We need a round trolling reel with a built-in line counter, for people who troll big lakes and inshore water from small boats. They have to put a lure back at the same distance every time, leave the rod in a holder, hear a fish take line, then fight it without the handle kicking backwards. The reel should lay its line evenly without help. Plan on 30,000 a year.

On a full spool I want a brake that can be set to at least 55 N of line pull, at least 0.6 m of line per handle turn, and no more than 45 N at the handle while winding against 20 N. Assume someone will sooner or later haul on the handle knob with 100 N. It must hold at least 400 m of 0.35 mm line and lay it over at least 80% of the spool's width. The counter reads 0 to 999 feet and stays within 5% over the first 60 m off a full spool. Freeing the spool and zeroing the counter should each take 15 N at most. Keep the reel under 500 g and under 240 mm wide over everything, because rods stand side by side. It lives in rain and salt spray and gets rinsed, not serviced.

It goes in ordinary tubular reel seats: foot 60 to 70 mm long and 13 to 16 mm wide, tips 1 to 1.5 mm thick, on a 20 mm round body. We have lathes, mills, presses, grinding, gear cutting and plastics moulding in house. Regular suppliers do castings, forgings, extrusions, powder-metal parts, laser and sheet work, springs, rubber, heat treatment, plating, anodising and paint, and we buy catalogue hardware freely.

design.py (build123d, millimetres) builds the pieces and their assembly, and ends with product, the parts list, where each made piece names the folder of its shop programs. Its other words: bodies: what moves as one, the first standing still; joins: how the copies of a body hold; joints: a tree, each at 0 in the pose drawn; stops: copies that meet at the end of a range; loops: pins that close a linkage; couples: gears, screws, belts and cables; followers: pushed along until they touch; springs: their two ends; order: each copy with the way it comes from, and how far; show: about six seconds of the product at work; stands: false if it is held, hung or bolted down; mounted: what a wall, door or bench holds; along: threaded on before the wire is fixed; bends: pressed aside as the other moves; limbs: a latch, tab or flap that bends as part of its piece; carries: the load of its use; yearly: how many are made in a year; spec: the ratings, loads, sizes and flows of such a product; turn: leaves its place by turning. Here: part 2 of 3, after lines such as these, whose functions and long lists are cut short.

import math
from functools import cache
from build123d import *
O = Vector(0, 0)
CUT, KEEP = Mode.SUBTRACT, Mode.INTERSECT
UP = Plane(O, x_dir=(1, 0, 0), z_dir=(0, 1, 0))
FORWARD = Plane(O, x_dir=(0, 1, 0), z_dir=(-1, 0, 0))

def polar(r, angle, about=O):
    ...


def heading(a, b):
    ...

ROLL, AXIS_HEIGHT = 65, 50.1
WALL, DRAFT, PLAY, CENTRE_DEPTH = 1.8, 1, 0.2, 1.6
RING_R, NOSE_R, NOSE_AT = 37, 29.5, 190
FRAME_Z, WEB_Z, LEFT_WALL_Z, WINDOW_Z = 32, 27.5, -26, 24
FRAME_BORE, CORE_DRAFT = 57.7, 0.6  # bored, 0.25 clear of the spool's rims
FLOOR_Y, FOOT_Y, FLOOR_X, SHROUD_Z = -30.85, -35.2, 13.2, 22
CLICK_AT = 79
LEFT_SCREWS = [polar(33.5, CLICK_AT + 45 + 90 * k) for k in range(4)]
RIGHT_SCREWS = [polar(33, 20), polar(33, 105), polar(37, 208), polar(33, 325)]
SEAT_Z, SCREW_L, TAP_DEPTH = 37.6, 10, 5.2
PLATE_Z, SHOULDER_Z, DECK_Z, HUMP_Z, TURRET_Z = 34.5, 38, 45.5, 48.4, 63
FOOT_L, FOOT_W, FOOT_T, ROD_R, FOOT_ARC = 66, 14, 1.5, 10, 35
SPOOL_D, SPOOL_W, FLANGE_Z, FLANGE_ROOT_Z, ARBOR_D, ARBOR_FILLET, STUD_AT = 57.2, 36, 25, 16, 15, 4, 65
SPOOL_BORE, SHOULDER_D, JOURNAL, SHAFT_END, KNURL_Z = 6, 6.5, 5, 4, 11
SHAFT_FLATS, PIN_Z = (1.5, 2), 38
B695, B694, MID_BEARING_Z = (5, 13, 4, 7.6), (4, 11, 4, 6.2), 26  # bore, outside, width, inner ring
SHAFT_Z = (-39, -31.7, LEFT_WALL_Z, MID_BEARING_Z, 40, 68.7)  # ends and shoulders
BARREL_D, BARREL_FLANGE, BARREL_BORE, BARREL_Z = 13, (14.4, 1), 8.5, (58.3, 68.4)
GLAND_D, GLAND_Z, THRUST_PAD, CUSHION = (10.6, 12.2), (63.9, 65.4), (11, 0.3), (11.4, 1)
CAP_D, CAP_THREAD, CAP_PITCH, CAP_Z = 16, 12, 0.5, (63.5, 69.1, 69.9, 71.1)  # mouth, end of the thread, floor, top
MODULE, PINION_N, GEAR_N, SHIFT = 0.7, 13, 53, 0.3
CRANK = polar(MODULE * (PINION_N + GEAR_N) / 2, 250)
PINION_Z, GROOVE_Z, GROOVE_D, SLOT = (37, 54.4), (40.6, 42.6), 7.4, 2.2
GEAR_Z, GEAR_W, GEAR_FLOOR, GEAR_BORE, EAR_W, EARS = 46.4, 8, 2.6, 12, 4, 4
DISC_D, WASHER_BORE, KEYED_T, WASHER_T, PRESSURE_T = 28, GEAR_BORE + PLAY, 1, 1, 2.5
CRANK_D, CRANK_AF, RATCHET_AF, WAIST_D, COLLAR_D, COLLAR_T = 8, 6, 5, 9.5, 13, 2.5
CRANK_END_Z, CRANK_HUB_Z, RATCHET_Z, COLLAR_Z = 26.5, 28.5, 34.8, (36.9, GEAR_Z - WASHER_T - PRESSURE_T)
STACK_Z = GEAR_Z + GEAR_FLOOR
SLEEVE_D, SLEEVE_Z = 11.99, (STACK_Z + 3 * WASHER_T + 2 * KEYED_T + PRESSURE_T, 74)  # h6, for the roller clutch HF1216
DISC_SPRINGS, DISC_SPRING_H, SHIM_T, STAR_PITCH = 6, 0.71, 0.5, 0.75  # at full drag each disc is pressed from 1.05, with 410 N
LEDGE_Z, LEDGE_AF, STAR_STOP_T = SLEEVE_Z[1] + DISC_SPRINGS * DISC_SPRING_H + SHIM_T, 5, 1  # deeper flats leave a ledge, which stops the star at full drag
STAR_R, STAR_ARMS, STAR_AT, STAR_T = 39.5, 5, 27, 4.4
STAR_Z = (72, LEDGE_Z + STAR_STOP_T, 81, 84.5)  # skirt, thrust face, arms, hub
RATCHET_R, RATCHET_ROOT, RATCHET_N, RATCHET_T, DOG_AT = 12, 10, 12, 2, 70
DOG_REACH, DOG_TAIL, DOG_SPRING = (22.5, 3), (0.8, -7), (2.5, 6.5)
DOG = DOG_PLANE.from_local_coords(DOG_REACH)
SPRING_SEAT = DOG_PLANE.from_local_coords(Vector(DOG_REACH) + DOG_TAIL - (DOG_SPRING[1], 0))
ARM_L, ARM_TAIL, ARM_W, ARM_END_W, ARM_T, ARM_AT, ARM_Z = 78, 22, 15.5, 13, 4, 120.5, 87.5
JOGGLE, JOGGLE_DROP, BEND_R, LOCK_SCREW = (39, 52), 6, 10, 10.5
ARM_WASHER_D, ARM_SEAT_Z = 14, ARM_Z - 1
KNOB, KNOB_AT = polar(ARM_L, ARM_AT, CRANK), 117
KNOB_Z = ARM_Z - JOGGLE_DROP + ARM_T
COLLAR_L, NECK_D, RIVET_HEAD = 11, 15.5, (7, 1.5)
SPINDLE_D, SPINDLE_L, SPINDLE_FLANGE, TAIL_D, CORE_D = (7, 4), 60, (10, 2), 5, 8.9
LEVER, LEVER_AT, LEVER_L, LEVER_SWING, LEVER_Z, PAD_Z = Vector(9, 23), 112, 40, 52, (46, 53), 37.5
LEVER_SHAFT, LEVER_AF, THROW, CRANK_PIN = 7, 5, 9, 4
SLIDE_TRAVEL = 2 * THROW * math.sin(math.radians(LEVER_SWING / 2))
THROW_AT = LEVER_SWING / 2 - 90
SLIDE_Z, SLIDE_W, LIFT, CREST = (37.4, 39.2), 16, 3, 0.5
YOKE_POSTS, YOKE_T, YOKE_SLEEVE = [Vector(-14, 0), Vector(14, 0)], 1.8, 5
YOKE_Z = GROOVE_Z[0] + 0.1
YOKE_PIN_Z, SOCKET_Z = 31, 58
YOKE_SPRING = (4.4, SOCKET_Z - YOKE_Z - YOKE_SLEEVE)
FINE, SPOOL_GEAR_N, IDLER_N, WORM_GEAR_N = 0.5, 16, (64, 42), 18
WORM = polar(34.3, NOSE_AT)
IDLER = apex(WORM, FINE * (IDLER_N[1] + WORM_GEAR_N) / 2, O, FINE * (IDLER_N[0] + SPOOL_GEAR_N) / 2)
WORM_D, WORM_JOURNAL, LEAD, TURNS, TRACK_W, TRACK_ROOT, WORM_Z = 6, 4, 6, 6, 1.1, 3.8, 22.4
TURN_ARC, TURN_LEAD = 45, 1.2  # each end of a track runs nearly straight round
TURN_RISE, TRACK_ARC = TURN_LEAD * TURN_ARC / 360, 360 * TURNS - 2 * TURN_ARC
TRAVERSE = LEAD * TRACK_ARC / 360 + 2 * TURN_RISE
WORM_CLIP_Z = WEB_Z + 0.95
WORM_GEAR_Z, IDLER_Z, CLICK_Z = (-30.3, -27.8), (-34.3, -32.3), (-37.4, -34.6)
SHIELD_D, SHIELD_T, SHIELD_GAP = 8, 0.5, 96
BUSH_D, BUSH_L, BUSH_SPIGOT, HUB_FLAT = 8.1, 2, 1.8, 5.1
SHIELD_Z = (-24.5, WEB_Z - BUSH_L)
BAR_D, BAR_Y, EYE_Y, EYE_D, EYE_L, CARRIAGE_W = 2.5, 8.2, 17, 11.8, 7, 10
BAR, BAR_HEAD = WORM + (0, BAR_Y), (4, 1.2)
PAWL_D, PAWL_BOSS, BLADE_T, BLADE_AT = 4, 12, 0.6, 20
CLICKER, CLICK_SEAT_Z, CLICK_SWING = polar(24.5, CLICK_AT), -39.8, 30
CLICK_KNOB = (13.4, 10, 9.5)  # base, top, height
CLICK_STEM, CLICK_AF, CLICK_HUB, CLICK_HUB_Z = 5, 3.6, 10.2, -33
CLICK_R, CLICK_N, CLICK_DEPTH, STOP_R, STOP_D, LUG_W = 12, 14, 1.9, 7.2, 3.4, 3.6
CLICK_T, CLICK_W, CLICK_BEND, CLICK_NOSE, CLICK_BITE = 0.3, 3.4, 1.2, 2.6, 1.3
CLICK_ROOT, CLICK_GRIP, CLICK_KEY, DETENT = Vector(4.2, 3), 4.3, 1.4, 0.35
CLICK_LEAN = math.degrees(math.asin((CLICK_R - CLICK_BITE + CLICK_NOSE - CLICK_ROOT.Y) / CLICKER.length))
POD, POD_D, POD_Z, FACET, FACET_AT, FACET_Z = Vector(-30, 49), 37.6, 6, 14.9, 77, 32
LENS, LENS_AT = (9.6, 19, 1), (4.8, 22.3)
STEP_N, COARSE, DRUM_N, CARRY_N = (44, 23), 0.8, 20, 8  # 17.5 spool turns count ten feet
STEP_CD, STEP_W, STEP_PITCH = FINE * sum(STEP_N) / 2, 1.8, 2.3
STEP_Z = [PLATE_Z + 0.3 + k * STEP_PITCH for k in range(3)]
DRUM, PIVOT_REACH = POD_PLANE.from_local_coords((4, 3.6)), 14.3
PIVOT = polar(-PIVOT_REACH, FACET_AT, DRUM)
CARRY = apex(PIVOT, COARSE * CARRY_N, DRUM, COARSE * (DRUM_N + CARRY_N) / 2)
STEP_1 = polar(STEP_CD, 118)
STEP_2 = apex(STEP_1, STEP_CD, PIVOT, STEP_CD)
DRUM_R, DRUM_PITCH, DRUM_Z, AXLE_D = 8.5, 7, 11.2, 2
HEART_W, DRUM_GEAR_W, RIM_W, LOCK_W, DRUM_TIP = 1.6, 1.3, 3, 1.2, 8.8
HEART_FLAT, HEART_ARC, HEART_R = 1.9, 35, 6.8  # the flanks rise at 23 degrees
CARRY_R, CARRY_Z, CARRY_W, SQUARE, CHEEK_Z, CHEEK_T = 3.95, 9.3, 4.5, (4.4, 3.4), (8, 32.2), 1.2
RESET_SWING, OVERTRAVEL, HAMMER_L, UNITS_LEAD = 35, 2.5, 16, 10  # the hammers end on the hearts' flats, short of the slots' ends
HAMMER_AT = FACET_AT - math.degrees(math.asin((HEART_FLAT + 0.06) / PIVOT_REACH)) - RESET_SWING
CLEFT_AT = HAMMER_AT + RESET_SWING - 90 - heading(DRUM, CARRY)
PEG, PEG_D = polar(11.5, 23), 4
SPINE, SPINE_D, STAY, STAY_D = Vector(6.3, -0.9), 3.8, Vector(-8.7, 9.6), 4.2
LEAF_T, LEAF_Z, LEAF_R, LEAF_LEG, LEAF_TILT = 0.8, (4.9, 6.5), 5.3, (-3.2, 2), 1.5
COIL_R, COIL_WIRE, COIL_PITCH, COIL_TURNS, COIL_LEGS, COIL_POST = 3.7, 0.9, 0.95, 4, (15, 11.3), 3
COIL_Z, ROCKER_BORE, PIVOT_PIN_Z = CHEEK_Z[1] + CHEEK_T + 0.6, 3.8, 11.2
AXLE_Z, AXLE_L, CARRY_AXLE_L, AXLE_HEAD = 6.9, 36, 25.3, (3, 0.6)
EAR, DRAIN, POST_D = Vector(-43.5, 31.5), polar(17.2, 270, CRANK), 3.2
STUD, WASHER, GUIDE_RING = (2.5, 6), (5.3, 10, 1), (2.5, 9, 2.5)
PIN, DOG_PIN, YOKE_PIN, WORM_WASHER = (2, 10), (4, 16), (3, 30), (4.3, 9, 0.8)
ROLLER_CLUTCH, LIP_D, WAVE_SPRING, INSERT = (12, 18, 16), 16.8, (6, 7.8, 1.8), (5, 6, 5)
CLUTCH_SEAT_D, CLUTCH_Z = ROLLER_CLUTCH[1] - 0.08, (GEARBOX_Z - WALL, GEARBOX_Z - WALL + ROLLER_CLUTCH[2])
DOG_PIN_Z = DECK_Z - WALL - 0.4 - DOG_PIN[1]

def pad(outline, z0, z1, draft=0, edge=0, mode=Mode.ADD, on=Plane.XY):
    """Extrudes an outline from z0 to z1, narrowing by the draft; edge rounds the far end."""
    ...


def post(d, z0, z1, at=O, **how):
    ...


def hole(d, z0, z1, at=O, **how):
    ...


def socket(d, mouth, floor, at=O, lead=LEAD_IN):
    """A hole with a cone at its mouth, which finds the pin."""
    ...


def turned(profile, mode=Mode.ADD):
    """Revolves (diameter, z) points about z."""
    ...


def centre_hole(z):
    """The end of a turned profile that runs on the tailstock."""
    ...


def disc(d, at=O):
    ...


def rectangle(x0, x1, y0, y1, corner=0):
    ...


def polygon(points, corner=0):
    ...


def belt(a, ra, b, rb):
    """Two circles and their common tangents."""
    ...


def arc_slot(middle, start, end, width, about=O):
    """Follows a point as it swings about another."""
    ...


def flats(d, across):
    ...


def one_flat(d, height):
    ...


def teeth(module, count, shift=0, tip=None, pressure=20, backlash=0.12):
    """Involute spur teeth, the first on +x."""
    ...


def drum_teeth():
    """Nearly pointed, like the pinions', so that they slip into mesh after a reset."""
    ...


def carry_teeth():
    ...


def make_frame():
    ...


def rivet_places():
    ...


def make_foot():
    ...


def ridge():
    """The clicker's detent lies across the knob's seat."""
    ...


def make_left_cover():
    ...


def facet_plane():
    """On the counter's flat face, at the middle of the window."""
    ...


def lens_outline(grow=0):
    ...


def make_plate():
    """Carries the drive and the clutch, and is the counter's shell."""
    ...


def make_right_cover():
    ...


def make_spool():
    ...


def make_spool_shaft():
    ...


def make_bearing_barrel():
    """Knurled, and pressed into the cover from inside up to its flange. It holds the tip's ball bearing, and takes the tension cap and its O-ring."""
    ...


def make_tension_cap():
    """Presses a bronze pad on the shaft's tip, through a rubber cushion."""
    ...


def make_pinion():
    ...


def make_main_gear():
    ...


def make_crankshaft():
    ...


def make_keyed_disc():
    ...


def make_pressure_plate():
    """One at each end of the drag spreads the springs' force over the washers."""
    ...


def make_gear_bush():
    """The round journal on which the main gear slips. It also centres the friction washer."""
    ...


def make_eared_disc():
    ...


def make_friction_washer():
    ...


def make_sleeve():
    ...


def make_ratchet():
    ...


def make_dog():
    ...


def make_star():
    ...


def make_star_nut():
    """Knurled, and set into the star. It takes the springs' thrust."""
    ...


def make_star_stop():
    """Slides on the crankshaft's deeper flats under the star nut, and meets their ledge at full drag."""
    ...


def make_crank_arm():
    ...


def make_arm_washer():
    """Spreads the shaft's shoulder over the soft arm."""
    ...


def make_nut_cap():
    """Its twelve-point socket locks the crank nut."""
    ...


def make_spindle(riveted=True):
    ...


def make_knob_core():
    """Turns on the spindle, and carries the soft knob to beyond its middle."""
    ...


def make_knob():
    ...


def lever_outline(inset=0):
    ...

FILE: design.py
def make_lever():
    bottom, top = LEVER_Z
    thumb = lambda inset: rectangle(LEVER_L - 4 + inset, LEVER_L + 4.6 - inset, inset - 4.7, 4.7 - inset, 2.2 - inset)
    with BuildPart() as lever:
        for outline, end in ((lever_outline(), bottom), (thumb(0), PAD_Z)):
            pad(outline, top - 1.5, end, DRAFT)
            pad(outline, top - 1.5, top, DRAFT, 1.2)
        pad(belt(O, 5.2, Vector(LEVER_L - 7.5, 0), 3.1), bottom, top - 2, DRAFT, mode=CUT)
        pad(thumb(1.7), PAD_Z, top - 2, DRAFT, mode=CUT)
        post(LEVER_SHAFT + 2.4, top - 2, bottom, draft=DRAFT)
        pad(flats(LEVER_SHAFT + 0.05, LEVER_AF + 0.05), bottom, top - 2.5, 0.5, mode=CUT)
        hole(2.4, bottom, top)
    return lever.part

def make_lever_crank():
    arm, pin = (SLIDE_Z[1] + 0.3, DECK_Z - 3.5), polar(THROW, THROW_AT - LEVER_AT)
    with BuildPart() as crank:
        pad(belt(O, 5, pin, 3.2), *arm)
        post(CRANK_PIN, arm[0], SLIDE_Z[0] + 0.1, pin, edge=0.5)
        post(LEVER_SHAFT + 0.08, arm[1], LEVER_Z[0] - 0.1, draft=0.5)
        pad(flats(LEVER_SHAFT, LEVER_AF), LEVER_Z[0] - 0.1, LEVER_Z[1] - 2.5, 0.5)
        hole(1.8, LEVER_Z[1] - 2.5, arm[0] + 2.5, draft=0.5)
    return crank.part


def make_slide():
    """Two greased ramps lift the yoke; a crest near their top holds the spool free."""
    rest, r = YOKE_Z + YOKE_T / 2, YOKE_T / 2
    crest = (SLIDE_TRAVEL - 1.25, rest + LIFT + CREST - r)
    rise, fall = math.radians(28.7), math.radians(25)
    ramp = [(-1.2, SLIDE_Z[1] - 0.5), (-1.2, rest - r / math.cos(rise) - 1.2 * math.tan(rise)), crest, (crest[0] + 1.5, crest[1] - 1.5 * math.tan(fall)), (crest[0] + 1.7, SLIDE_Z[1] - 0.5)]
    pin, left, right = polar(THROW, THROW_AT, LEVER), *YOKE_POSTS
    with BuildPart() as ramps:
        for place in YOKE_POSTS:
            pad(polygon([(place.X + x, -z) for x, z in ramp]), -7, 7, on=UP)
    with BuildPart() as rails:
        for side in (-1, 1):
            pad(rectangle(-20, 30, side * 4.2, side * 6.3), SLIDE_Z[1] - 0.5, HUMP_Z, DRAFT)
        add(ramps.part, mode=KEEP)
    with BuildPart() as slide:
        with BuildSketch(Plane.XY.offset(SLIDE_Z[0])) as outline:
            add(rectangle(left.X - 4, right.X + SLIDE_TRAVEL + 4, -SLIDE_W / 2, SLIDE_W / 2))
            add(rectangle(pin.X - 5, pin.X + 5, 0, pin.Y + 4.8))
            fillet(outline.vertices(), 2)
            for place in YOKE_POSTS:
                SlotCenterPoint(place + (SLIDE_TRAVEL / 2, 0), place + (PLAY / 3, 0), YOKE_PIN[0] + PLAY, mode=CUT)
            SlotCenterPoint((SLIDE_TRAVEL / 2, 0), (0, 0), 11.4, mode=CUT)
            SlotCenterPoint(pin - (0, 0.4), pin + (0, 0.3), CRANK_PIN + PLAY, mode=CUT)
        extrude(amount=SLIDE_Z[1] - SLIDE_Z[0])
        add(rails.part)
    return slide.part


def make_yoke():
    with BuildPart() as yoke:
        with BuildSketch():
            SlotCenterPoint(O, YOKE_POSTS[1], 5.2)
            Circle(6.7)
            Circle(GROOVE_D / 2 + 0.15, mode=CUT)
            add(rectangle(-GROOVE_D / 2 - 0.15, GROOVE_D / 2 + 0.15, -7, 0), mode=CUT)
        extrude(amount=YOKE_T)
        for place in YOKE_POSTS:
            post(YOKE_T, -6.2, 6.2, Vector(place.X, -YOKE_T / 2), on=UP)
            post(5, YOKE_T, YOKE_SLEEVE, place, draft=DRAFT)
            hole(YOKE_PIN[0] + PLAY, 0, YOKE_SLEEVE, place)
    return yoke.part


# Level wind and clicker

def make_spool_gear():
    """Drives the level wind, and carries the click wheel."""
    with BuildPart() as gear:
        pad(teeth(FINE, SPOOL_GEAR_N), CLICK_Z[1], SHAFT_Z[1] - 0.1)
        pad(polygon([polar(r, 360 / CLICK_N * k + t) for k in range(CLICK_N) for r, t in ((CLICK_R, -1.5), (CLICK_R, 1.5), (CLICK_R - CLICK_DEPTH, 10.5), (CLICK_R - CLICK_DEPTH, 360 / CLICK_N - 10.5))]), *CLICK_Z)
        pad(one_flat(SHAFT_END + 0.1, SHAFT_FLATS[0] + 0.05), CLICK_Z[0], SHAFT_Z[1], mode=CUT)
    return gear.part


def make_idler():
    with BuildPart() as gear:
        pad(teeth(FINE, IDLER_N[0]), *IDLER_Z)
        pad(teeth(FINE, IDLER_N[1]), IDLER_Z[1], WORM_GEAR_Z[1])
        hole(16.6, WORM_GEAR_Z[1], IDLER_Z[1], draft=DRAFT)
        post(7.4, IDLER_Z[1], WORM_GEAR_Z[1], draft=DRAFT)
        hole(4.1, IDLER_Z[0], WORM_GEAR_Z[1])
    return gear.part


def make_worm_gear():
    with BuildPart() as gear:
        pad(teeth(FINE, WORM_GEAR_N), *WORM_GEAR_Z)
        pad(one_flat(WORM_JOURNAL + 0.1, SHAFT_FLATS[0] + 0.05), *WORM_GEAR_Z, mode=CUT)
    return gear.part


def worm_core():
    d, left, right = WORM_JOURNAL, WORM_GEAR_Z[0] - 0.1, WORM_CLIP_Z
    return [(0, left - 1.5), (d, left - 1.5), (d, left - 0.7), (3.2, left - 0.7), (3.2, left), (d, left), (d, -WORM_Z), (TRACK_ROOT, -WORM_Z),
            (TRACK_ROOT, WORM_Z), (d, WORM_Z), (d, right), (3.2, right), (3.2, right + 0.7), (d, right + 0.7), (d, right + 2), *centre_hole(right + 2)]


def track_pieces():
    """Lead and degrees of each stretch of a track, from one end of the worm to the other."""
    return [(TURN_LEAD, TURN_ARC), *[(LEAD, TRACK_ARC / TURNS)] * TURNS, (TURN_LEAD, TURN_ARC)]


def make_worm():
    """A right-hand and a left-hand track, which run into each other at both ends."""
    section = Plane.XZ * rectangle(TRACK_ROOT / 2 - 0.4, WORM_D / 2 + 0.3, -TRACK_W / 2, TRACK_W / 2)
    with BuildPart() as lands:
        post(WORM_D, -WORM_Z, WORM_Z)
        hole(TRACK_ROOT - 0.2, -WORM_Z, WORM_Z)
        for hand in (1, -1):
            z, angle = -TRAVERSE / 2, 90
            for lead, arc in track_pieces():
                path = Wire(Edge.make_helix(lead, lead * arc / 360, WORM_D / 2, lefthand=hand < 0))
                add(Pos(Z=z) * Rot(Z=angle) * Solid.sweep(section, path, is_frenet=True), mode=CUT, clean=False)
                z, angle = z + lead * arc / 360, angle + hand * arc
    with BuildPart() as worm:
        turned(worm_core())
        add(lands.part, clean=False)
        pad(rectangle(-5, 5, SHAFT_FLATS[0], 5), -35, WORM_GEAR_Z[1], mode=CUT)
    return worm.part

def make_worm_bush():
    """The left one stands on the floor of its seat, and stops the shield and the right one, which the worm's washer keeps in."""
    with BuildPart() as bush:
        post(BUSH_D + 0.08, 0, BUSH_L, edge=0.3)
        post(SHIELD_D - 2 * SHIELD_T + 0.08, 0, -BUSH_SPIGOT, edge=0.3)
        hole(WORM_JOURNAL + PLAY, -5, 5)
    return bush.part


def make_shield():
    with BuildPart() as shield:
        post(SHIELD_D, *SHIELD_Z)
        hole(SHIELD_D - 2 * SHIELD_T, *SHIELD_Z)
        pad(polygon([O, polar(9, 180 - SHIELD_GAP / 2), polar(9, 180 + SHIELD_GAP / 2)]), *SHIELD_Z, mode=CUT)
    return shield.part


def make_rod(d, length):
    with BuildPart() as rod:
        post(d, 0, length)
    return rod.part


def pin_profile(d, length, head):
    return [(0, -length), (d, -length), (d, 0), (head[0], 0), head, (0, head[1])]


def make_guide_bar():
    """Its head is trapped between the frame and the plate."""
    with BuildPart() as bar:
        turned(pin_profile(BAR_D, 2 * WEB_Z, BAR_HEAD))
    return bar.part


def make_carriage():
    eye = Vector(EYE_Y, 0)
    with BuildPart() as carriage:
        post(SHIELD_D + 3.2, -CARRIAGE_W / 2, CARRIAGE_W / 2)
        pad(rectangle(HUB_FLAT, 8, -8, 8).rotate(Axis.Z, NOSE_AT + 180), -CARRIAGE_W / 2, CARRIAGE_W / 2, mode=CUT)  # clears the spool's rims
        for way in (-1, 1):
            pad(polygon([(0, -CARRIAGE_W / 2), (EYE_Y, -4), (EYE_Y, 4), (0, CARRIAGE_W / 2)]), 0, way * 2.3, 2, on=FORWARD)
            post(EYE_D, 0, way * EYE_L / 2, eye, draft=DRAFT, edge=0.5, on=FORWARD)
        post(9.6, 0, PAWL_BOSS, draft=DRAFT, on=FORWARD)
        hole(GUIDE_RING[1], -EYE_L / 2, GUIDE_RING[2] - EYE_L / 2, eye, on=FORWARD)
        hole(GUIDE_RING[1] - 1.4, EYE_L / 2, -EYE_L / 2, eye, draft=DRAFT, on=FORWARD)
        hole(PAWL_D + PLAY, 0, PAWL_BOSS, on=FORWARD)
        hole(INSERT[1], PAWL_BOSS - INSERT[2], PAWL_BOSS, on=FORWARD)
        hole(SHIELD_D + 0.35, CARRIAGE_W / 2, -CARRIAGE_W / 2, draft=0.5)
        hole(BAR_D + 0.4, CARRIAGE_W / 2, -CARRIAGE_W / 2, Vector(0, BAR_Y), draft=0.5)
    return carriage.part


def make_pawl():
    """Its z points away from the worm's axis. The crescent blade is pointed at both ends, and bridges the crossings of the tracks."""
    end = PAWL_D / 2 - 0.1
    with BuildPart() as blade:
        with BuildSketch(Plane.XY.offset(1.2)):
            with BuildLine():
                for side in (-1, 1):
                    ThreePointArc((-end, side * 0.05), (0, side * BLADE_T / 2), (end, side * 0.05))
                    Line((side * end, -0.05), (side * end, 0.05))
            make_face()
        extrude(amount=WORM_D / 2 - 1)
        hole(TRACK_ROOT + 0.5, -1, 1, on=UP)
    with BuildPart() as pawl:
        post(PAWL_D, WORM_D / 2 + 0.15, PAWL_BOSS - INSERT[2] - 0.15, draft=0.5)
        add(blade.part)
    return pawl.part


def make_click_knob():
    base, top, height = CLICK_KNOB
    stem = CLICK_HUB_Z - 1 - CLICK_SEAT_Z
    with BuildPart() as knob:
        turned([(0, 0.1), (base, 0.1), (top, height), (top - 3, height + 0.6), (0, height + 0.8)])
        for k in range(6):  # finger flutes
            add(Solid.make_cylinder(6, 15, Plane(polar(base / 2 + 5.9, 60 * k), z_dir=polar(-0.29, 60 * k) + (0, 0, 1))), mode=CUT)
        hole(base - 3.6, 0.1, height - 4.5, draft=13)
        for angle in (0, CLICK_SWING):  # notches for on and off
            add(ridge().rotate(Axis.Z, angle), mode=CUT)
        post(CLICK_STEM + 0.14, height - 4.5, -WALL - 1, draft=0.5)
        pad(flats(CLICK_STEM, CLICK_AF), -WALL - 1, -stem)
        hole(1.8, -stem, height - 3, draft=0.5)
    return knob.part

def click_stretches():
    """The tongue's three straights; between them it bends 45 degrees toward the wheel, and 90 back."""
    radius, slope = CLICK_BEND + CLICK_T / 2, math.sqrt(0.5)
    flank = (CLICK_NOSE - CLICK_T / 2 - 2 * radius * (1 - slope)) / slope
    return CLICKER.length * math.cos(math.radians(CLICK_LEAN)) - CLICK_ROOT.X - (2 * radius + flank) * slope, flank, 1.8


def make_click_spring():
    """A steel tongue lies beside the click wheel, and its nose rides over the teeth."""
    (stem, flank, end), radius = click_stretches(), CLICK_BEND + CLICK_T / 2
    with BuildPart() as tongue:
        with BuildSketch():
            with BuildLine() as middle:
                run = Line(O, (stem, 0))
                for angle, length in ((-45, flank), (90, end)):
                    bend = JernArc(run @ 1, run % 1, radius, angle)
                    run = PolarLine(bend @ 1, length, direction=bend % 1)
            trace(middle.line, CLICK_T)
        extrude(amount=CLICK_W)
        hole(CLICK_KEY, -1, 1, Vector(CLICK_GRIP / 2, -CLICK_W / 2), on=UP)
    return tongue.part


def click_spring_place():
    return Rot(Z=CLICK_LEAN) * Pos(CLICK_ROOT)


def make_click_pawl(slotted=True):
    """Moulded over the root of the tongue."""
    pocket, lug, hub = (z - CLICK_Z[0] for z in (CLICK_SEAT_Z + WALL + WAVE_SPRING[2], CLICK_Z[1] - PLAY, CLICK_HUB_Z))
    tongue = click_spring_place() * make_click_spring()
    with BuildPart() as pawl:
        post(CLICK_HUB, 0, lug)
        pad(rectangle(-LUG_W / 2, LUG_W / 2, -STOP_R - 1, 0), 0, lug)
        pad(rectangle(1, CLICK_ROOT.X + CLICK_GRIP, CLICK_ROOT.Y - 1.4, CLICK_ROOT.Y + 1.4, 0.6).rotate(Axis.Z, CLICK_LEAN), 0, hub, 0.5)
        post(CLICK_STEM + 2.6, pocket, hub)
        hole(WAVE_SPRING[1] + 0.4, 0, pocket)
        pad(flats(CLICK_STEM + 0.1, CLICK_AF + 0.1), pocket, hub - 1, mode=CUT)
        hole(2.4, pocket, hub)
        if slotted:
            add(tongue, mode=CUT)
    return pawl.part


# Line counter

def make_counter_pinion():
    """Its hub keeps the middle bearing on the shaft's shoulder."""
    hub = MID_BEARING_Z + B695[2] + 0.1 - STEP_Z[0]
    with BuildPart() as gear:
        pad(teeth(FINE, STEP_N[1]), 0, STEP_W)
        post(B695[3] - 0.1, 0, hub, draft=0.5)
        pad(one_flat(JOURNAL + 0.1, SHAFT_FLATS[1] + 0.05), 0, STEP_W, mode=CUT)
        hole(JOURNAL + PLAY, hub, 0, draft=0.5)
    return gear.part


def make_step_gear():
    with BuildPart() as gear:
        pad(teeth(FINE, STEP_N[0]), 0, STEP_W)
        pad(teeth(FINE, STEP_N[1]), STEP_W, STEP_PITCH + STEP_W)
        hole(POST_D + PLAY, 0, STEP_PITCH + STEP_W)
    return gear.part


def make_counter_shaft():
    """The last wheel of the reduction, with the shaft on which the rocker's collar swings."""
    wheel, pinion = STEP_Z[2], CARRY_Z + CARRY_W
    with BuildPart() as shaft:
        pad(teeth(FINE, STEP_N[0]), wheel, wheel + STEP_W)
        post(AXLE_D, wheel + STEP_W, DECK_Z - WALL + PLAY, edge=0.4)
        post(ROCKER_BORE - 0.15, wheel, pinion + 0.3, draft=0.5)
        pad(flats(2.8, AXLE_D + 0.2), pinion + 0.3, PIVOT_PIN_Z + 0.5)
    return shaft.part


def make_drive_pinion():
    """Sits on the counter shaft's flats, and runs on the pin in the shell's floor."""
    with BuildPart() as pinion:
        pad(carry_teeth(), 0, CARRY_W)
        pad(flats(2.9, AXLE_D + 0.3), PIVOT_PIN_Z - CARRY_Z, CARRY_W, mode=CUT)
        hole(AXLE_D + PLAY, 0, CARRY_W)
    return pinion.part


def make_carry_pinion():
    """Eight teeth; every other one is long, and rests on the lower drum's rim between carries. A leaf on its square keeps it so during a reset."""
    with BuildPart() as pinion:
        pad(carry_teeth(), 0, CARRY_W)
        for k in range(0, CARRY_N, 2):
            pad(polygon([polar(r, 45 * k + t) for r, t in ((2.25, -22), (5, -22), (5, 22), (2.25, 22))]), 0, LOCK_W - 0.1, mode=CUT)
        pad((flats(*SQUARE).rotate(Axis.Z, 45) & flats(SQUARE[0] + 1, SQUARE[1]).rotate(Axis.Z, -45)).face(), CARRY_W, DRUM_PITCH - 0.05)
        hole(AXLE_D + PLAY, 0, DRUM_PITCH)
    return pinion.part


def make_drum():
    """Heart cam, gear, rim with ten ticks, and two carry teeth beside a notch. At zero a gap of the gear lies on +x."""
    gear, rim = drum_teeth().rotate(Axis.Z, 9), HEART_W + DRUM_GEAR_W
    top, notch = rim + RIM_W, -18
    sector = lambda half: polygon([O, polar(12, notch - half), polar(12, notch + half)])
    corner = HEART_FLAT / math.cos(math.radians(HEART_ARC))
    with BuildPart() as drum:
        with BuildSketch():
            with BuildLine():
                for side in (-1, 1):
                    Spline(*[polar(corner * (HEART_R / corner) ** (k / 6), CLEFT_AT + side * (HEART_ARC + (180 - HEART_ARC) * k / 6)) for k in range(7)])
                Line(*[polar(corner, CLEFT_AT + side * HEART_ARC) for side in (-1, 1)])
            make_face()
        extrude(amount=HEART_W)
        pad(gear, HEART_W, rim)
        post(2 * DRUM_R, rim, top)
        pad(polygon([polar(r, notch + t) for r, t in ((7, -3), (8.8, -9.5), (8.8, 9.5), (7, 3))]), top - LOCK_W, top, mode=CUT)
        pad(((sector(18) & gear).face() & disc(2 * DRUM_R)).face(), top, DRUM_PITCH - 0.1)
        for k in range(10):
            pad(rectangle(DRUM_R - 0.3, 10, -0.25, 0.25).rotate(Axis.Z, 36 * k), rim, top, mode=CUT)
        hole(11.6, DRUM_PITCH, rim + 0.4, draft=DRAFT)
        post(4.4, rim + 0.4, DRUM_PITCH - 0.05, draft=DRAFT)
        hole(AXLE_D + PLAY, 0, DRUM_PITCH)
    return drum.part


def hammer(lead=0):
    """With a lead it sets its drum so many degrees past zero, which the pinion takes back as it rolls into mesh."""
    heart = polar(PIVOT_REACH, FACET_AT - RESET_SWING)
    face = [polar(9, HAMMER_AT), polar(HAMMER_L, HAMMER_AT), polar(1.4, HAMMER_AT - 90, polar(HAMMER_L, HAMMER_AT))]
    return [polar(SPINE_D / 2 - 0.3, 170, SPINE), *[heart + (corner - heart).rotate(Axis.Z, -lead) for corner in face], polar(SPINE_D / 2 - 0.1, -30, SPINE)]


def leaf_plane():
    """In the middle of the leaf's bow, with the pinion's square on +y."""
    return Plane(CARRY - PIVOT + Vector(LEAF_R - SQUARE[1] / 2 - 0.05, LEAF_LEG[0]).rotate(Axis.Z, LEAF_TILT), x_dir=polar(1, LEAF_TILT), z_dir=(0, 0, 1))


def leaf():
    """Bows round the counter shaft, and lies on a flat of a carry pinion's square."""
    with BuildSketch() as outline:
        Circle(LEAF_R + LEAF_T)
        Circle(LEAF_R, mode=CUT)
        add(polygon([O, *[polar(20, angle) for angle in (180, 260, 335)]]), mode=KEEP)
        add(rectangle(-LEAF_R - LEAF_T, -LEAF_R, 0, LEAF_LEG[1] - LEAF_LEG[0]))
    return outline.face().moved(leaf_plane().location)


def cheek():
    carry = CARRY - PIVOT
    return (belt(O, 2.9, SPINE, SPINE_D / 2) + belt(O, 2.9, carry, 2.4) + belt(carry, 2.4, STAY, STAY_D / 2)).face()


def axle_path(width):
    return arc_slot(DRUM - PIVOT, -RESET_SWING - OVERTRAVEL, 0, width)


def fan(width=5):
    """Reaches from the spine round the path of the drums' axle."""
    axle, edge = DRUM - PIVOT, SPINE.X - SPINE_D / 2
    end = axle.rotate(Axis.Z, -RESET_SWING - OVERTRAVEL)
    web = polygon([(edge, SPINE.Y), SPINE, PEG, end, polar(PIVOT_REACH, 55), (edge, axle.Y)])
    return (web + belt(SPINE, SPINE_D / 2, PEG, PEG_D / 2 + 0.3) + belt(PEG, PEG_D / 2 + 0.3, end, width / 2 - 0.1) + axle_path(width)).face()


def drum_room():
    """Between the rocker's fans, with draft."""
    with BuildPart() as room:
        pad(rectangle(0.5, 20, -CHEEK_Z[1], -DRUM_Z), SPINE.Y, 20, -0.5, on=UP)
    return room.part


def tapered(outline, z0, z1):
    """A bar that thins toward +y, its way out of the mould."""
    with BuildPart() as bar:
        pad(outline, z0, z1)
        pad(rectangle(-20, 20, -z1, -z0), -4.5, 12, 0.5, mode=KEEP, on=UP)
    return bar.part


def make_rocker():
    """The counter's cage: it carries both axles, and the drums' one in two slots, whose ends set the mesh.
    It swings the pinions clear, keeps them in step with two leaves, and presses three hammers on the greased hearts."""
    carry, top, floor = CARRY - PIVOT, CHEEK_Z[1] + CHEEK_T, DRUM_Z - CHEEK_T
    with BuildPart() as rocker:
        for z in CHEEK_Z:
            pad(cheek(), z, z + CHEEK_T)
        for z in (floor, CHEEK_Z[1]):
            pad(fan(), z, z + CHEEK_T)
            pad(axle_path(AXLE_D + 0.1), z, z + CHEEK_T, mode=CUT)
        pad((fan() & disc(2 * PIVOT_REACH - 5)).face(), CHEEK_Z[0], floor)
        add(drum_room(), mode=CUT)
        post(SPINE_D, CHEEK_Z[0], top, SPINE)
        post(STAY_D, CHEEK_Z[0], top, STAY)
        post(PEG_D, floor, POD_Z - 2.2, PEG)
        post(4, CARRY_Z + 3 * DRUM_PITCH + 0.1, top, carry)  # keeps the pinions in line with the drums
        post(2 * COIL_R - 1.6, top, STEP_Z[2] - 0.1, draft=0.5)  # the spring's collar and post
        post(COIL_POST, top, STEP_Z[2] - 0.4, PEG, draft=0.5)
        add(tapered(polygon(hammer(UNITS_LEAD)), DRUM_Z - 0.3, DRUM_Z + HEART_W - 0.3))
        for k in (1, 2):
            add(tapered(polygon(hammer()), DRUM_Z + k * DRUM_PITCH + 0.15, DRUM_Z + k * DRUM_PITCH + HEART_W - 0.3))
            add(tapered(leaf(), *[CARRY_Z + k * DRUM_PITCH + z for z in LEAF_Z]))
        socket(AXLE_D + 0.15, CHEEK_Z[0], CHEEK_Z[0] + CHEEK_T, lead=0.3)
        hole(ROCKER_BORE, STEP_Z[2], CHEEK_Z[1], draft=0.5)
        hole(AXLE_D + 0.05, CHEEK_Z[0], CARRY_Z, carry)
        hole(AXLE_D - 0.02, CARRY_Z, top, carry)
    return rocker.part


def make_pinion_axle():
    """Knurled under its head, and pressed into the rocker."""
    with BuildPart() as axle:
        turned(pin_profile(AXLE_D, CARRY_AXLE_L, AXLE_HEAD))
    return axle.part


def make_reset_button():
    with BuildPart() as button:
        post(9, 0, 3.4, draft=8, edge=1)
        hole(PEG_D + 0.05, 0, 2.2)
    return button.part


def coil_legs():
    """The headings of the reset spring's first and last leg: one lies on the drums' axle, one on the rocker's post."""
    aside = lambda d, reach: math.degrees(math.asin((COIL_R + (d + COIL_WIRE) / 2) / reach))
    return FACET_AT - aside(AXLE_D, PIVOT_REACH) - 180, heading(O, PEG) + aside(COIL_POST - 0.1, PEG.length)


def make_reset_spring():
    first, last = coil_legs()
    sweep_angle = 360 * COIL_TURNS + last - first
    rise = COIL_PITCH * sweep_angle / 360
    with BuildPart() as spring:
        post(2 * COIL_R + COIL_WIRE, -COIL_WIRE / 2, rise + COIL_WIRE / 2)
        hole(2 * COIL_R - COIL_WIRE, -1, rise + 1)
        for angle, z, length in ((first, 0, -COIL_LEGS[0]), (last, rise, COIL_LEGS[1])):
            add(Solid.make_cylinder(COIL_WIRE / 2 - 0.01, abs(length), Plane(polar(COIL_R, angle - 90) + (0, 0, z), z_dir=polar(length, angle))))
    return spring.part


def make_lens():
    with BuildPart() as lens:
        pad(lens_outline(), 0, -LENS[2])
    return lens.part


# Standard parts and coil springs

def make_ring(bore, outside, width):
    with BuildPart() as ring:
        post(outside, 0, width)
        hole(bore, 0, width)
    return ring.part


def make_screw(d, length, head, height):
    """A pan head with a cross recess."""
    with BuildPart() as screw:
        post(head, 0, height, edge=0.55 * height)
        for angle in (0, 90):
            pad(rectangle(-0.28 * head, 0.28 * head, -0.07 * head, 0.07 * head).rotate(Axis.Z, angle), height, 0.4 * height, mode=CUT)
        post(d, 0, -length)
    return screw.part


def make_e_clip(groove, outside, thickness):
    with BuildPart() as clip:
        add(make_ring(groove, outside, thickness))
        pad(rectangle(0, outside, -0.4 * groove, 0.4 * groove), 0, thickness, mode=CUT)
    return clip.part


def make_nut():
    with BuildPart() as nut:
        pad(polygon([polar(8 / math.sqrt(3), 60 * k) for k in range(6)]), 0, 4.7)
        hole(5, 0, 4.7)
    return nut.part


def make_rivet(d, length, head, height, bore=0):
    with BuildPart() as rivet:
        post(head, 0, height, edge=0.8 * height)
        post(d, 0, -length)
        if bore:
            hole(bore, -length, 2.4 - length)
    return rivet.part


def make_disc_spring():
    """DIN 2093 B 16 x 8.2 x 0.6, drawn pressed, and a little into its neighbours."""
    height = DISC_SPRING_H + 0.1
    with BuildPart() as spring:
        turned([(16, 0), (16, 0.6), (8.2, height), (8.2, height - 0.6)])
    return spring.part


def make_guide_ring():
    with BuildPart() as ring:
        add(make_ring(*GUIDE_RING))
        fillet(ring.edges().filter_by(GeomType.CIRCLE).group_by(SortBy.RADIUS)[0], 1.1)
    return ring.part


def make_insert():
    with BuildPart() as insert:
        post(INSERT[1], 0, -INSERT[2])
        hole(INSERT[0], 0, -INSERT[2])
    return insert.part


def make_o_ring():
    with BuildPart() as ring:
        Torus(5.75, 0.5)
    return ring.part


def make_yoke_spring():
    return make_ring(YOKE_SPRING[0] - 1, *YOKE_SPRING)


def make_dog_spring():
    return make_ring(DOG_SPRING[0] - 0.5, *DOG_SPRING)


# Assembly

REEL = Plane((0, 0, AXIS_HEIGHT), x_dir=Vector(0, 1, 0).rotate(Axis.X, ROLL), z_dir=(1, 0, 0))


def at(place=O, z=0, turn=0, flip=False):
    return REEL.location * Pos(place.X, place.Y, z) * Rot(Z=turn) * Rot(X=180 * flip)


def point(place=O, z=0):
    return list(REEL.from_local_coords(place + (0, 0, z)))


def way(angle, z=0, length=1):
    return list(REEL.from_local_coords(polar(length, angle) + (0, 0, z)) - REEL.origin)


def meshed(count, turn, place, mate_count, mate_place):
    """How a gear is turned so that it meshes with the given one."""
    line = heading(place, mate_place)
    return line + 180 + ((line - turn) * count + 180) % 360 / mate_count


DRUM_TURN = heading(DRUM, CARRY)
PIVOT_TURN = meshed(CARRY_N, DRUM_TURN + 180, CARRY, CARRY_N, PIVOT)
STEP_2_TURN = meshed(STEP_N[0], PIVOT_TURN, PIVOT, STEP_N[1], STEP_2)
STEP_1_TURN = meshed(STEP_N[0], STEP_2_TURN, STEP_2, STEP_N[1], STEP_1)
SPOOL_TURN = meshed(STEP_N[0], STEP_1_TURN, STEP_1, STEP_N[1], O)
GEAR_TURN = meshed(PINION_N, SPOOL_TURN, O, GEAR_N, CRANK)
IDLER_TURN = meshed(SPOOL_GEAR_N, SPOOL_TURN, O, IDLER_N[0], IDLER)
WORM_TURN = meshed(IDLER_N[1], IDLER_TURN, IDLER, WORM_GEAR_N, WORM) % (360 / WORM_GEAR_N) + 400
CARRIAGE_Z = LEAD * (90 - WORM_TURN) / 360
SPRING_Z = RATCHET_Z + RATCHET_T / 2
BEARINGS = [(O, LEFT_WALL_Z - B695[2]), (O, MID_BEARING_Z), (CRANK, PLATE_Z - B695[2])]
EARED_Z = [STACK_Z + k * (WASHER_T + KEYED_T) for k in range(3)]

NUT_Z = ARM_Z + ARM_T
STAR_TURNS = 360 * (ARM_SEAT_Z - STAR_Z[3]) / STAR_PITCH

if __name__ == "__main__":
    cover_screw, tapping_screw = make_screw(2.5, SCREW_L, 5, 2.1), make_screw(2.2, 9.5, 4.2, 1.8)
    inner_ring, outer_ring = make_ring(B695[0], B695[3], B695[2]), make_ring(B695[3] + 0.5, B695[1], B695[2])
    rivet, small_clip, bush, dowel = make_rivet(3, 8, 5.5, 0.9, 2.1), make_e_clip(3.2, 7, 0.6), make_worm_bush(), make_rod(*YOKE_PIN)
    keyed_disc, eared_disc, pressure_plate, disc_spring, yoke_spring = make_keyed_disc(), make_eared_disc(), make_pressure_plate(), make_disc_spring(), make_yoke_spring()
    step_gear, drum, carry_pinion, washer = make_step_gear(), make_drum(), make_carry_pinion(), make_ring(*WASHER)
    assembly = Compound(children=[
        at() * make_frame(),  # Frame-1
        at(Vector(0, FOOT_Y - FOOT_T)) * UP.location * make_foot(),  # Foot-1
        *[at(Vector(p.X, FLOOR_Y + (WEB_Z - p.Y + 2.75) * math.tan(math.radians(CORE_DRAFT))), p.Y) * UP.location * rivet for p in rivet_places()],  # Rivet
        at() * make_left_cover(),  # Left cover-1
        at() * make_plate(),  # Mechanism plate-1
        at() * make_right_cover(),  # Right cover-1
        *[at(p, -SEAT_Z, flip=True) * cover_screw for p in LEFT_SCREWS],  # Cover screw
        *[at(p, SEAT_Z) * cover_screw for p in RIGHT_SCREWS],  # Cover screw
        at(EAR, FRAME_Z, flip=True) * tapping_screw,  # Tapping screw-1
        *[at(p, z) * inner_ring for p, z in BEARINGS],  # Inner ring
        *[at(p, z) * outer_ring for p, z in BEARINGS],  # Outer ring
        at(turn=STUD_AT - 90) * make_spool(),  # Spool-1
        at(polar(ARBOR_D / 2 + 2, STUD_AT), turn=STUD_AT - 90) * UP.location * make_rivet(*STUD, 4.4, 1.5),  # Line stud-1
        at(turn=SPOOL_TURN) * make_spool_shaft(),  # Spool shaft-1
        at(O, PIN_Z, SPOOL_TURN) * UP.location * Pos(Z=-PIN[1] / 2) * make_rod(*PIN),  # Cross pin-1
        at() * make_bearing_barrel(),  # Bearing barrel-1
        at(O, BARREL_Z[0]) * make_ring(B694[0], B694[3], B694[2]),  # Tip inner ring-1
        at(O, BARREL_Z[0]) * make_ring(B694[3] + 0.5, B694[1], B694[2]),  # Tip outer ring-1

        at() * make_tension_cap(),  # Tension cap-1
        at(O, SHAFT_Z[5]) * make_rod(*THRUST_PAD),  # Thrust pad-1
        at(O, SHAFT_Z[5] + THRUST_PAD[1]) * make_rod(*CUSHION),  # Cushion-1
        at(O, sum(GLAND_Z) / 2) * make_o_ring(),  # O-ring-1
        at(turn=SPOOL_TURN) * make_pinion(),  # Pinion-1
        at(O, YOKE_Z) * make_yoke(),  # Yoke-1
        *[at(p, YOKE_PIN_Z) * dowel for p in YOKE_POSTS],  # Yoke pin
        *[at(p, YOKE_Z + YOKE_SLEEVE) * yoke_spring for p in YOKE_POSTS],  # Yoke spring
        at() * make_slide(),  # Clutch slide-1
        at(LEVER, turn=LEVER_AT) * make_lever_crank(),  # Lever crank-1
        at(LEVER, turn=LEVER_AT) * make_lever(),  # Lever-1
        at(LEVER, LEVER_Z[1]) * tapping_screw,  # Tapping screw-2
        at(CRANK, turn=ARM_AT) * make_crankshaft(),  # Crankshaft-1
        at(CRANK, CRANK_HUB_Z - 0.85, 250) * make_e_clip(4, 9, 0.7),  # Crank clip-1
        at(CRANK, RATCHET_Z, ARM_AT) * make_ratchet(),  # Ratchet-1
        at(DOG, DOG_PIN_Z) * make_rod(*DOG_PIN),  # Dog pin-1
        at(DOG, RATCHET_Z, DOG_AT - 90) * make_dog(),  # Dog-1
        at(SPRING_SEAT, SPRING_Z, DOG_AT - 90) * Rot(Y=90) * make_dog_spring(),  # Dog spring-1
        at(CRANK, GEAR_Z, GEAR_TURN) * make_main_gear(),  # Main gear-1
        at(CRANK, GEAR_Z - WASHER_T, ARM_AT) * make_gear_bush(),  # Gear bush-1
        *[at(CRANK, z, ARM_AT) * pressure_plate for z in (COLLAR_Z[1], SLEEVE_Z[0] - PRESSURE_T)],  # Pressure plate
        *[at(CRANK, z + WASHER_T, ARM_AT) * keyed_disc for z in EARED_Z[:2]],  # Keyed disc
        at(CRANK, GEAR_Z - WASHER_T) * make_friction_washer(),  # Friction washer-1
        *[at(CRANK, z, GEAR_TURN) * eared_disc for z in EARED_Z],  # Eared disc
        at(CRANK, SLEEVE_Z[0], ARM_AT) * make_sleeve(),  # Sleeve-1
        at(CRANK, CLUTCH_Z[0]) * make_ring(*ROLLER_CLUTCH),  # Roller clutch-1
        *[at(CRANK, SLEEVE_Z[1] + (k // 2 * 2 + 1) * DISC_SPRING_H, flip=k % 2 == 0) * disc_spring for k in range(DISC_SPRINGS)],  # Disc spring
        at(CRANK, LEDGE_Z - SHIM_T) * make_ring(8, 14, SHIM_T),  # Shim-1
        at(CRANK, LEDGE_Z, ARM_AT) * make_star_stop(),  # Star stop-1
        at(CRANK, turn=STAR_AT) * make_star(),  # Star-1
        at(CRANK) * make_star_nut(),  # Star nut-1
        at(CRANK, ARM_SEAT_Z, ARM_AT) * make_arm_washer(),  # Arm washer-1
        at(CRANK, ARM_Z, ARM_AT) * make_crank_arm(),  # Crank arm-1
        at(CRANK, NUT_Z) * washer,  # Washer-1
        at(CRANK, NUT_Z + WASHER[2], ARM_AT) * make_nut(),  # Crank nut-1
        at(CRANK, NUT_Z, ARM_AT) * make_nut_cap(),  # Nut cap-1
        at(polar(-LOCK_SCREW, ARM_AT, CRANK), NUT_Z + 1.5) * make_screw(2.5, 5, 5, 2.1),  # Lock screw-1
        at(KNOB, KNOB_Z) * make_spindle(),  # Spindle-1
        at(KNOB, KNOB_Z - ARM_T - WASHER[2]) * washer,  # Washer-2
        at(KNOB, KNOB_Z) * make_knob_core(),  # Knob core-1
        at(KNOB, KNOB_Z + SPINDLE_L + 0.05) * small_clip,  # Clip-1
        at(KNOB, KNOB_Z + COLLAR_L, KNOB_AT) * make_knob(),  # Knob-1
        at(turn=SPOOL_TURN) * make_spool_gear(),  # Spool gear-1
        at(O, CLICK_Z[0] - 0.75) * small_clip,  # Clip-2
        at(IDLER, turn=IDLER_TURN) * make_idler(),  # Idler-1
        at(WORM, turn=WORM_TURN) * make_worm_gear(),  # Worm gear-1
        at(WORM, WORM_GEAR_Z[0] - 0.75, NOSE_AT) * small_clip,  # Clip-3
        at(WORM, WEB_Z + 0.05) * make_ring(*WORM_WASHER),  # Worm washer-1
        at(WORM, WORM_CLIP_Z + 0.05, NOSE_AT) * small_clip,  # Clip-4
        at(WORM, turn=WORM_TURN) * make_worm(),  # Worm-1
        *[at(WORM, z, flip=z < 0) * bush for z in SHIELD_Z],  # Worm bush
        at(WORM) * make_shield(),  # Worm shield-1
        at(BAR, WEB_Z) * make_guide_bar(),  # Guide bar-1
        at(WORM, CARRIAGE_Z) * make_carriage(),  # Carriage-1
        at(WORM + (EYE_L / 2, EYE_Y), CARRIAGE_Z) * FORWARD.location * make_guide_ring(),  # Guide ring-1
        at(WORM, CARRIAGE_Z) * FORWARD.location * Rot(Z=BLADE_AT) * make_pawl(),  # Pawl-1
        at(WORM, CARRIAGE_Z) * FORWARD.location * Pos(Z=PAWL_BOSS) * make_insert(),  # Insert-1
        at(WORM, CARRIAGE_Z) * FORWARD.location * Pos(Z=PAWL_BOSS) * make_screw(5, INSERT[2], 9.5, 3.7),  # Pawl cap-1
        at(CLICKER, CLICK_SEAT_Z, CLICK_AT + 180, True) * make_click_knob(),  # Click knob-1
        at(CLICKER, CLICK_SEAT_Z + WALL) * make_ring(*WAVE_SPRING),  # Wave spring-1
        at(CLICKER, CLICK_Z[0], CLICK_AT + 180) * make_click_pawl(),  # Click pawl-1
        at(CLICKER, CLICK_Z[0], CLICK_AT + 180) * click_spring_place() * make_click_spring(),  # Click spring-1
        at(CLICKER, CLICK_HUB_Z) * tapping_screw,  # Tapping screw-3
        at(O, STEP_Z[0], SPOOL_TURN) * make_counter_pinion(),  # Counter pinion-1
        at(STEP_1, STEP_Z[0], STEP_1_TURN) * step_gear,  # Step gear-1
        at(STEP_2, STEP_Z[1], STEP_2_TURN) * step_gear,  # Step gear-2
        at(PIVOT, turn=PIVOT_TURN) * make_counter_shaft(),  # Counter shaft-1
        at(PIVOT, CARRY_Z, PIVOT_TURN) * make_drive_pinion(),  # Drive pinion-1
        *[at(CARRY, CARRY_Z + k * DRUM_PITCH, DRUM_TURN + 180) * carry_pinion for k in range(3)],  # Carry pinion
        *[at(DRUM, DRUM_Z + k * DRUM_PITCH, DRUM_TURN) * drum for k in range(3)],  # Drum
        at(DRUM, AXLE_Z) * make_rod(AXLE_D, AXLE_L),  # Drum axle-1
        at(CARRY, CHEEK_Z[1] + CHEEK_T) * make_pinion_axle(),  # Pinion axle-1
        at(PIVOT) * make_rocker(),  # Rocker-1
        at(PIVOT + PEG, POD_Z - 0.1, flip=True) * make_reset_button(),  # Reset button-1
        at(PIVOT, COIL_Z) * make_reset_spring(),  # Reset spring-1
        at() * facet_plane().location * make_lens(),  # Lens-1
    ])


def made(name, material, finish, **more):
    return {name: {"folder": name.lower().replace(" ", "_"), "material": material, "finish": finish, **more}}


def bought(name, part, finish="stainless steel", **more):
    return {name: {"bought": part, "finish": finish, **more}}


def thread(male, d, pitch, z0, z1, place=O):
    return {"male": male, "d": d, "pitch": pitch, "from": [place.X, place.Y, z0], "to": [place.X, place.Y, z1]}


def hinge(name, place, z, on="frame", **more):
    return {"name": name, "type": "hinge", "on": on, "moves": name, "at": point(place, z), "axis": OUT, **more}


def geared(follows, drive, ratio, *between):
    return {"follows": follows, "drive": drive, "ratio": ratio, "between": between}


def pushed(joint, *between):
    return {"joint": joint, "between": between, "pushed": True}


def copies(name, *numbers):
    return [f"{name}-{n}" for n in numbers]


def put(side, travel, *names):
    """One step for each name or list of names."""
    return [{"put": [name] if isinstance(name, str) else name, "from": side, "travel": travel} for name in names]


def group(name, first, *steps):
    return {"group": name, "steps": [{"put": [first]}, *steps]}


OUT, IN, FRONT = [1, 0, 0], [-1, 0, 0], way(180)
SPRING_STACK = copies("Disc spring", *range(1, DISC_SPRINGS + 1))
DRAG = 64  # newtons on the line, at the most
HAND, THUMB = 100, 50  # newtons on the knob and on the lever, at the most
NYLON, ACETAL, BLACK, WHITE = "PA6-GF30", "acetal (POM)", "#141417 plastic", "white plastic"
STAINLESS, HARDENED, HARD_STRIP = "stainless steel 304", "stainless steel 420", "stainless spring steel 301"

product = {
    "name": "Trolling reel with line counter",
    "yearly": 30000,
    "pieces": {
        **made("Frame", "aluminium A380", "#b79fa5 paint"),
        **made("Foot", STAINLESS, "stainless steel"),  # of quarter-hard strip
        **made("Left cover", NYLON, BLACK),
        **made("Mechanism plate", NYLON, BLACK),
        **made("Right cover", NYLON, BLACK),
        **made("Bearing barrel", "brass C360", "brass", threads=[thread(True, CAP_THREAD, CAP_PITCH, GLAND_Z[1], BARREL_Z[1])]),
        **made("Spool", "aluminium 6061-T6", "#1c1b1e anodised aluminium"),
        **made("Spool shaft", "stainless steel 303", "stainless steel"),  # of cold-drawn bar
        **made("Tension cap", "aluminium 6061-T6", "#1c1b1e anodised aluminium", threads=[thread(False, CAP_THREAD, CAP_PITCH, GLAND_Z[1], CAP_Z[1])]),
        **made("Thrust pad", "phosphor bronze", "bronze"),
        **made("Cushion", "rubber NBR", "black rubber"),
        **made("Pinion", "phosphor bronze", "bronze"),
        **made("Yoke", HARDENED, "stainless steel"),
        **made("Yoke spring", STAINLESS, "stainless steel"),
        **made("Clutch slide", ACETAL, BLACK),
        **made("Lever crank", "PBT-GF30", BLACK),
        **made("Lever", NYLON, BLACK),
        **made("Crankshaft", HARDENED, "stainless steel", threads=[thread(True, CRANK_D, STAR_PITCH, STAR_Z[1] - 1.2, ARM_SEAT_Z), thread(True, 5, 0.8, NUT_Z + 1.1, NUT_Z + 6.8)]),
        **made("Ratchet", HARDENED, "stainless steel"),
        **made("Dog", HARDENED, "stainless steel"),
        **made("Dog spring", STAINLESS, "stainless steel"),
        **made("Main gear", "brass C360", "brass"),
        **made("Keyed disc", HARD_STRIP, "stainless steel"),
        **made("Pressure plate", STAINLESS, "stainless steel"),
        **made("Gear bush", "sintered stainless steel", "stainless steel"),
        **made("Friction washer", "phenolic laminate", "dark grey plastic"),  # this and the next: carbon cloth in phenolic resin, run dry
        **made("Eared disc", "phenolic laminate", "dark grey plastic"),
        **made("Sleeve", HARDENED, "stainless steel"),
        **made("Star", NYLON, BLACK),
        **made("Star nut", "brass C360", "brass", threads=[thread(False, CRANK_D, STAR_PITCH, STAR_Z[1], STAR_Z[3])]),
        **made("Star stop", HARD_STRIP, "stainless steel"),
        **made("Arm washer", HARD_STRIP, "stainless steel"),
        **made("Crank arm", "aluminium 6061-T6", "#86766a anodised aluminium"),
        **made("Nut cap", NYLON, BLACK),
        **made("Spindle", STAINLESS, "stainless steel", set=True),
        **made("Knob core", "PBT-GF30", "#26262b plastic"),
        **made("Knob", "foam", "#26262b rubber"),  # hard closed-cell EVA
        **made("Spool gear", "PA6", WHITE),
        **made("Idler", ACETAL, WHITE),
        **made("Worm gear", "PA6", WHITE),
        **made("Worm", "stainless steel 303", "stainless steel"),
        **made("Worm bush", ACETAL, BLACK),
        **made("Worm shield", STAINLESS, "stainless steel"),
        **made("Guide bar", STAINLESS, "stainless steel"),
        **made("Carriage", NYLON, BLACK),
        **made("Pawl", HARDENED, "stainless steel"),
        **made("Click knob", NYLON, BLACK),
        **made("Click pawl", NYLON, BLACK),
        **made("Click spring", HARD_STRIP, "stainless steel", flexible=True),
        **made("Counter pinion", "PA6", WHITE),
        **made("Step gear", ACETAL, WHITE),
        **made("Counter shaft", "PBT-GF30", WHITE),
        **made("Drive pinion", ACETAL, WHITE),
        **made("Carry pinion", "PA6", BLACK),
        **made("Drum", ACETAL, "#6f7680 plastic"),
        **made("Drum axle", STAINLESS, "stainless steel"),
        **made("Pinion axle", STAINLESS, "stainless steel"),
        **made("Rocker", NYLON, BLACK),
        **made("Reset button", "PA6", BLACK),

        **made("Reset spring", HARD_STRIP, "stainless steel", flexible=True),
        **made("Lens", "PC", "clear"),
        **bought("Rivet", "semi-tubular rivet 3 x 8, oval head, stainless, grips 6.2", material="stainless steel", grams=0.48),  # drawn before its end is rolled
        **bought("Cover screw", "ISO7045 M2.5x10"),  # this and the next two are stainless, with a locking patch
        **bought("Lock screw", "ISO7045 M2.5x5"),
        **bought("Pawl cap", "ISO7045 M5x5", "#202022 stainless steel"),
        **bought("Tapping screw", "TAPPING 2.2x9.5"),
        **bought("Insert", "INSERT M5x5", "brass"),
        **bought("Inner ring", "BEARING 695"),
        **bought("Outer ring", "BEARING 695"),
        **bought("Tip inner ring", "ball bearing 694, 4 x 11 x 4, stainless", material="hardened stainless steel", grams=0.5),
        **bought("Tip outer ring", "ball bearing 694, 4 x 11 x 4, stainless", material="hardened stainless steel", grams=1.2),
        **bought("Roller clutch", "drawn cup one-way roller clutch HF1216, 12 x 18 x 16, stainless, knurled, 12.2 Nm", material="hardened stainless steel", grams=11),
        **bought("Line stud", "grooved pin 2.5 x 6, round head, stainless, ISO 8746", material="stainless steel", grams=0.35),
        **bought("Cross pin", "heavy coiled spring pin 2 x 10, stainless, ISO 8748", material="hardened stainless steel, 50 HRC", grams=0.2),  # drawn solid, and squeezed from 2.15
        **bought("Dog pin", "hardened dowel pin 4 m6 x 16, stainless, ISO 8734", material="hardened stainless steel, 50 HRC", grams=1.55),
        **bought("Yoke pin", "ISO2338 3x30"),
        **bought("O-ring", "ORING 10.5x1", "black rubber"),
        **bought("Crank clip", "DIN6799 4"),
        **bought("Clip", "DIN6799 3.2"),
        **bought("Disc spring", "disc spring DIN 2093 B, 16 x 8.2 x 0.6, 410 N", material="stainless spring steel", grams=0.7, flexible=True),
        **bought("Shim", "shim ring 8 x 14 x 0.5, stainless, DIN 988", material="stainless steel", grams=0.4),
        **bought("Crank nut", "ISO4032 M5"),
        **bought("Washer", "ISO7089 M5"),
        **bought("Worm washer", "ISO7089 M4"),
        **bought("Wave spring", "stainless crest-to-crest wave spring for bore 8, shaft 5, free 2.8, 15 N at 1.7", material="stainless spring steel", grams=0.1, flexible=True),
        **bought("Guide ring", "ceramic line guide ring 9 x 2.5 x 2.5", "gold", material="ceramic", grams=0.55),
    },
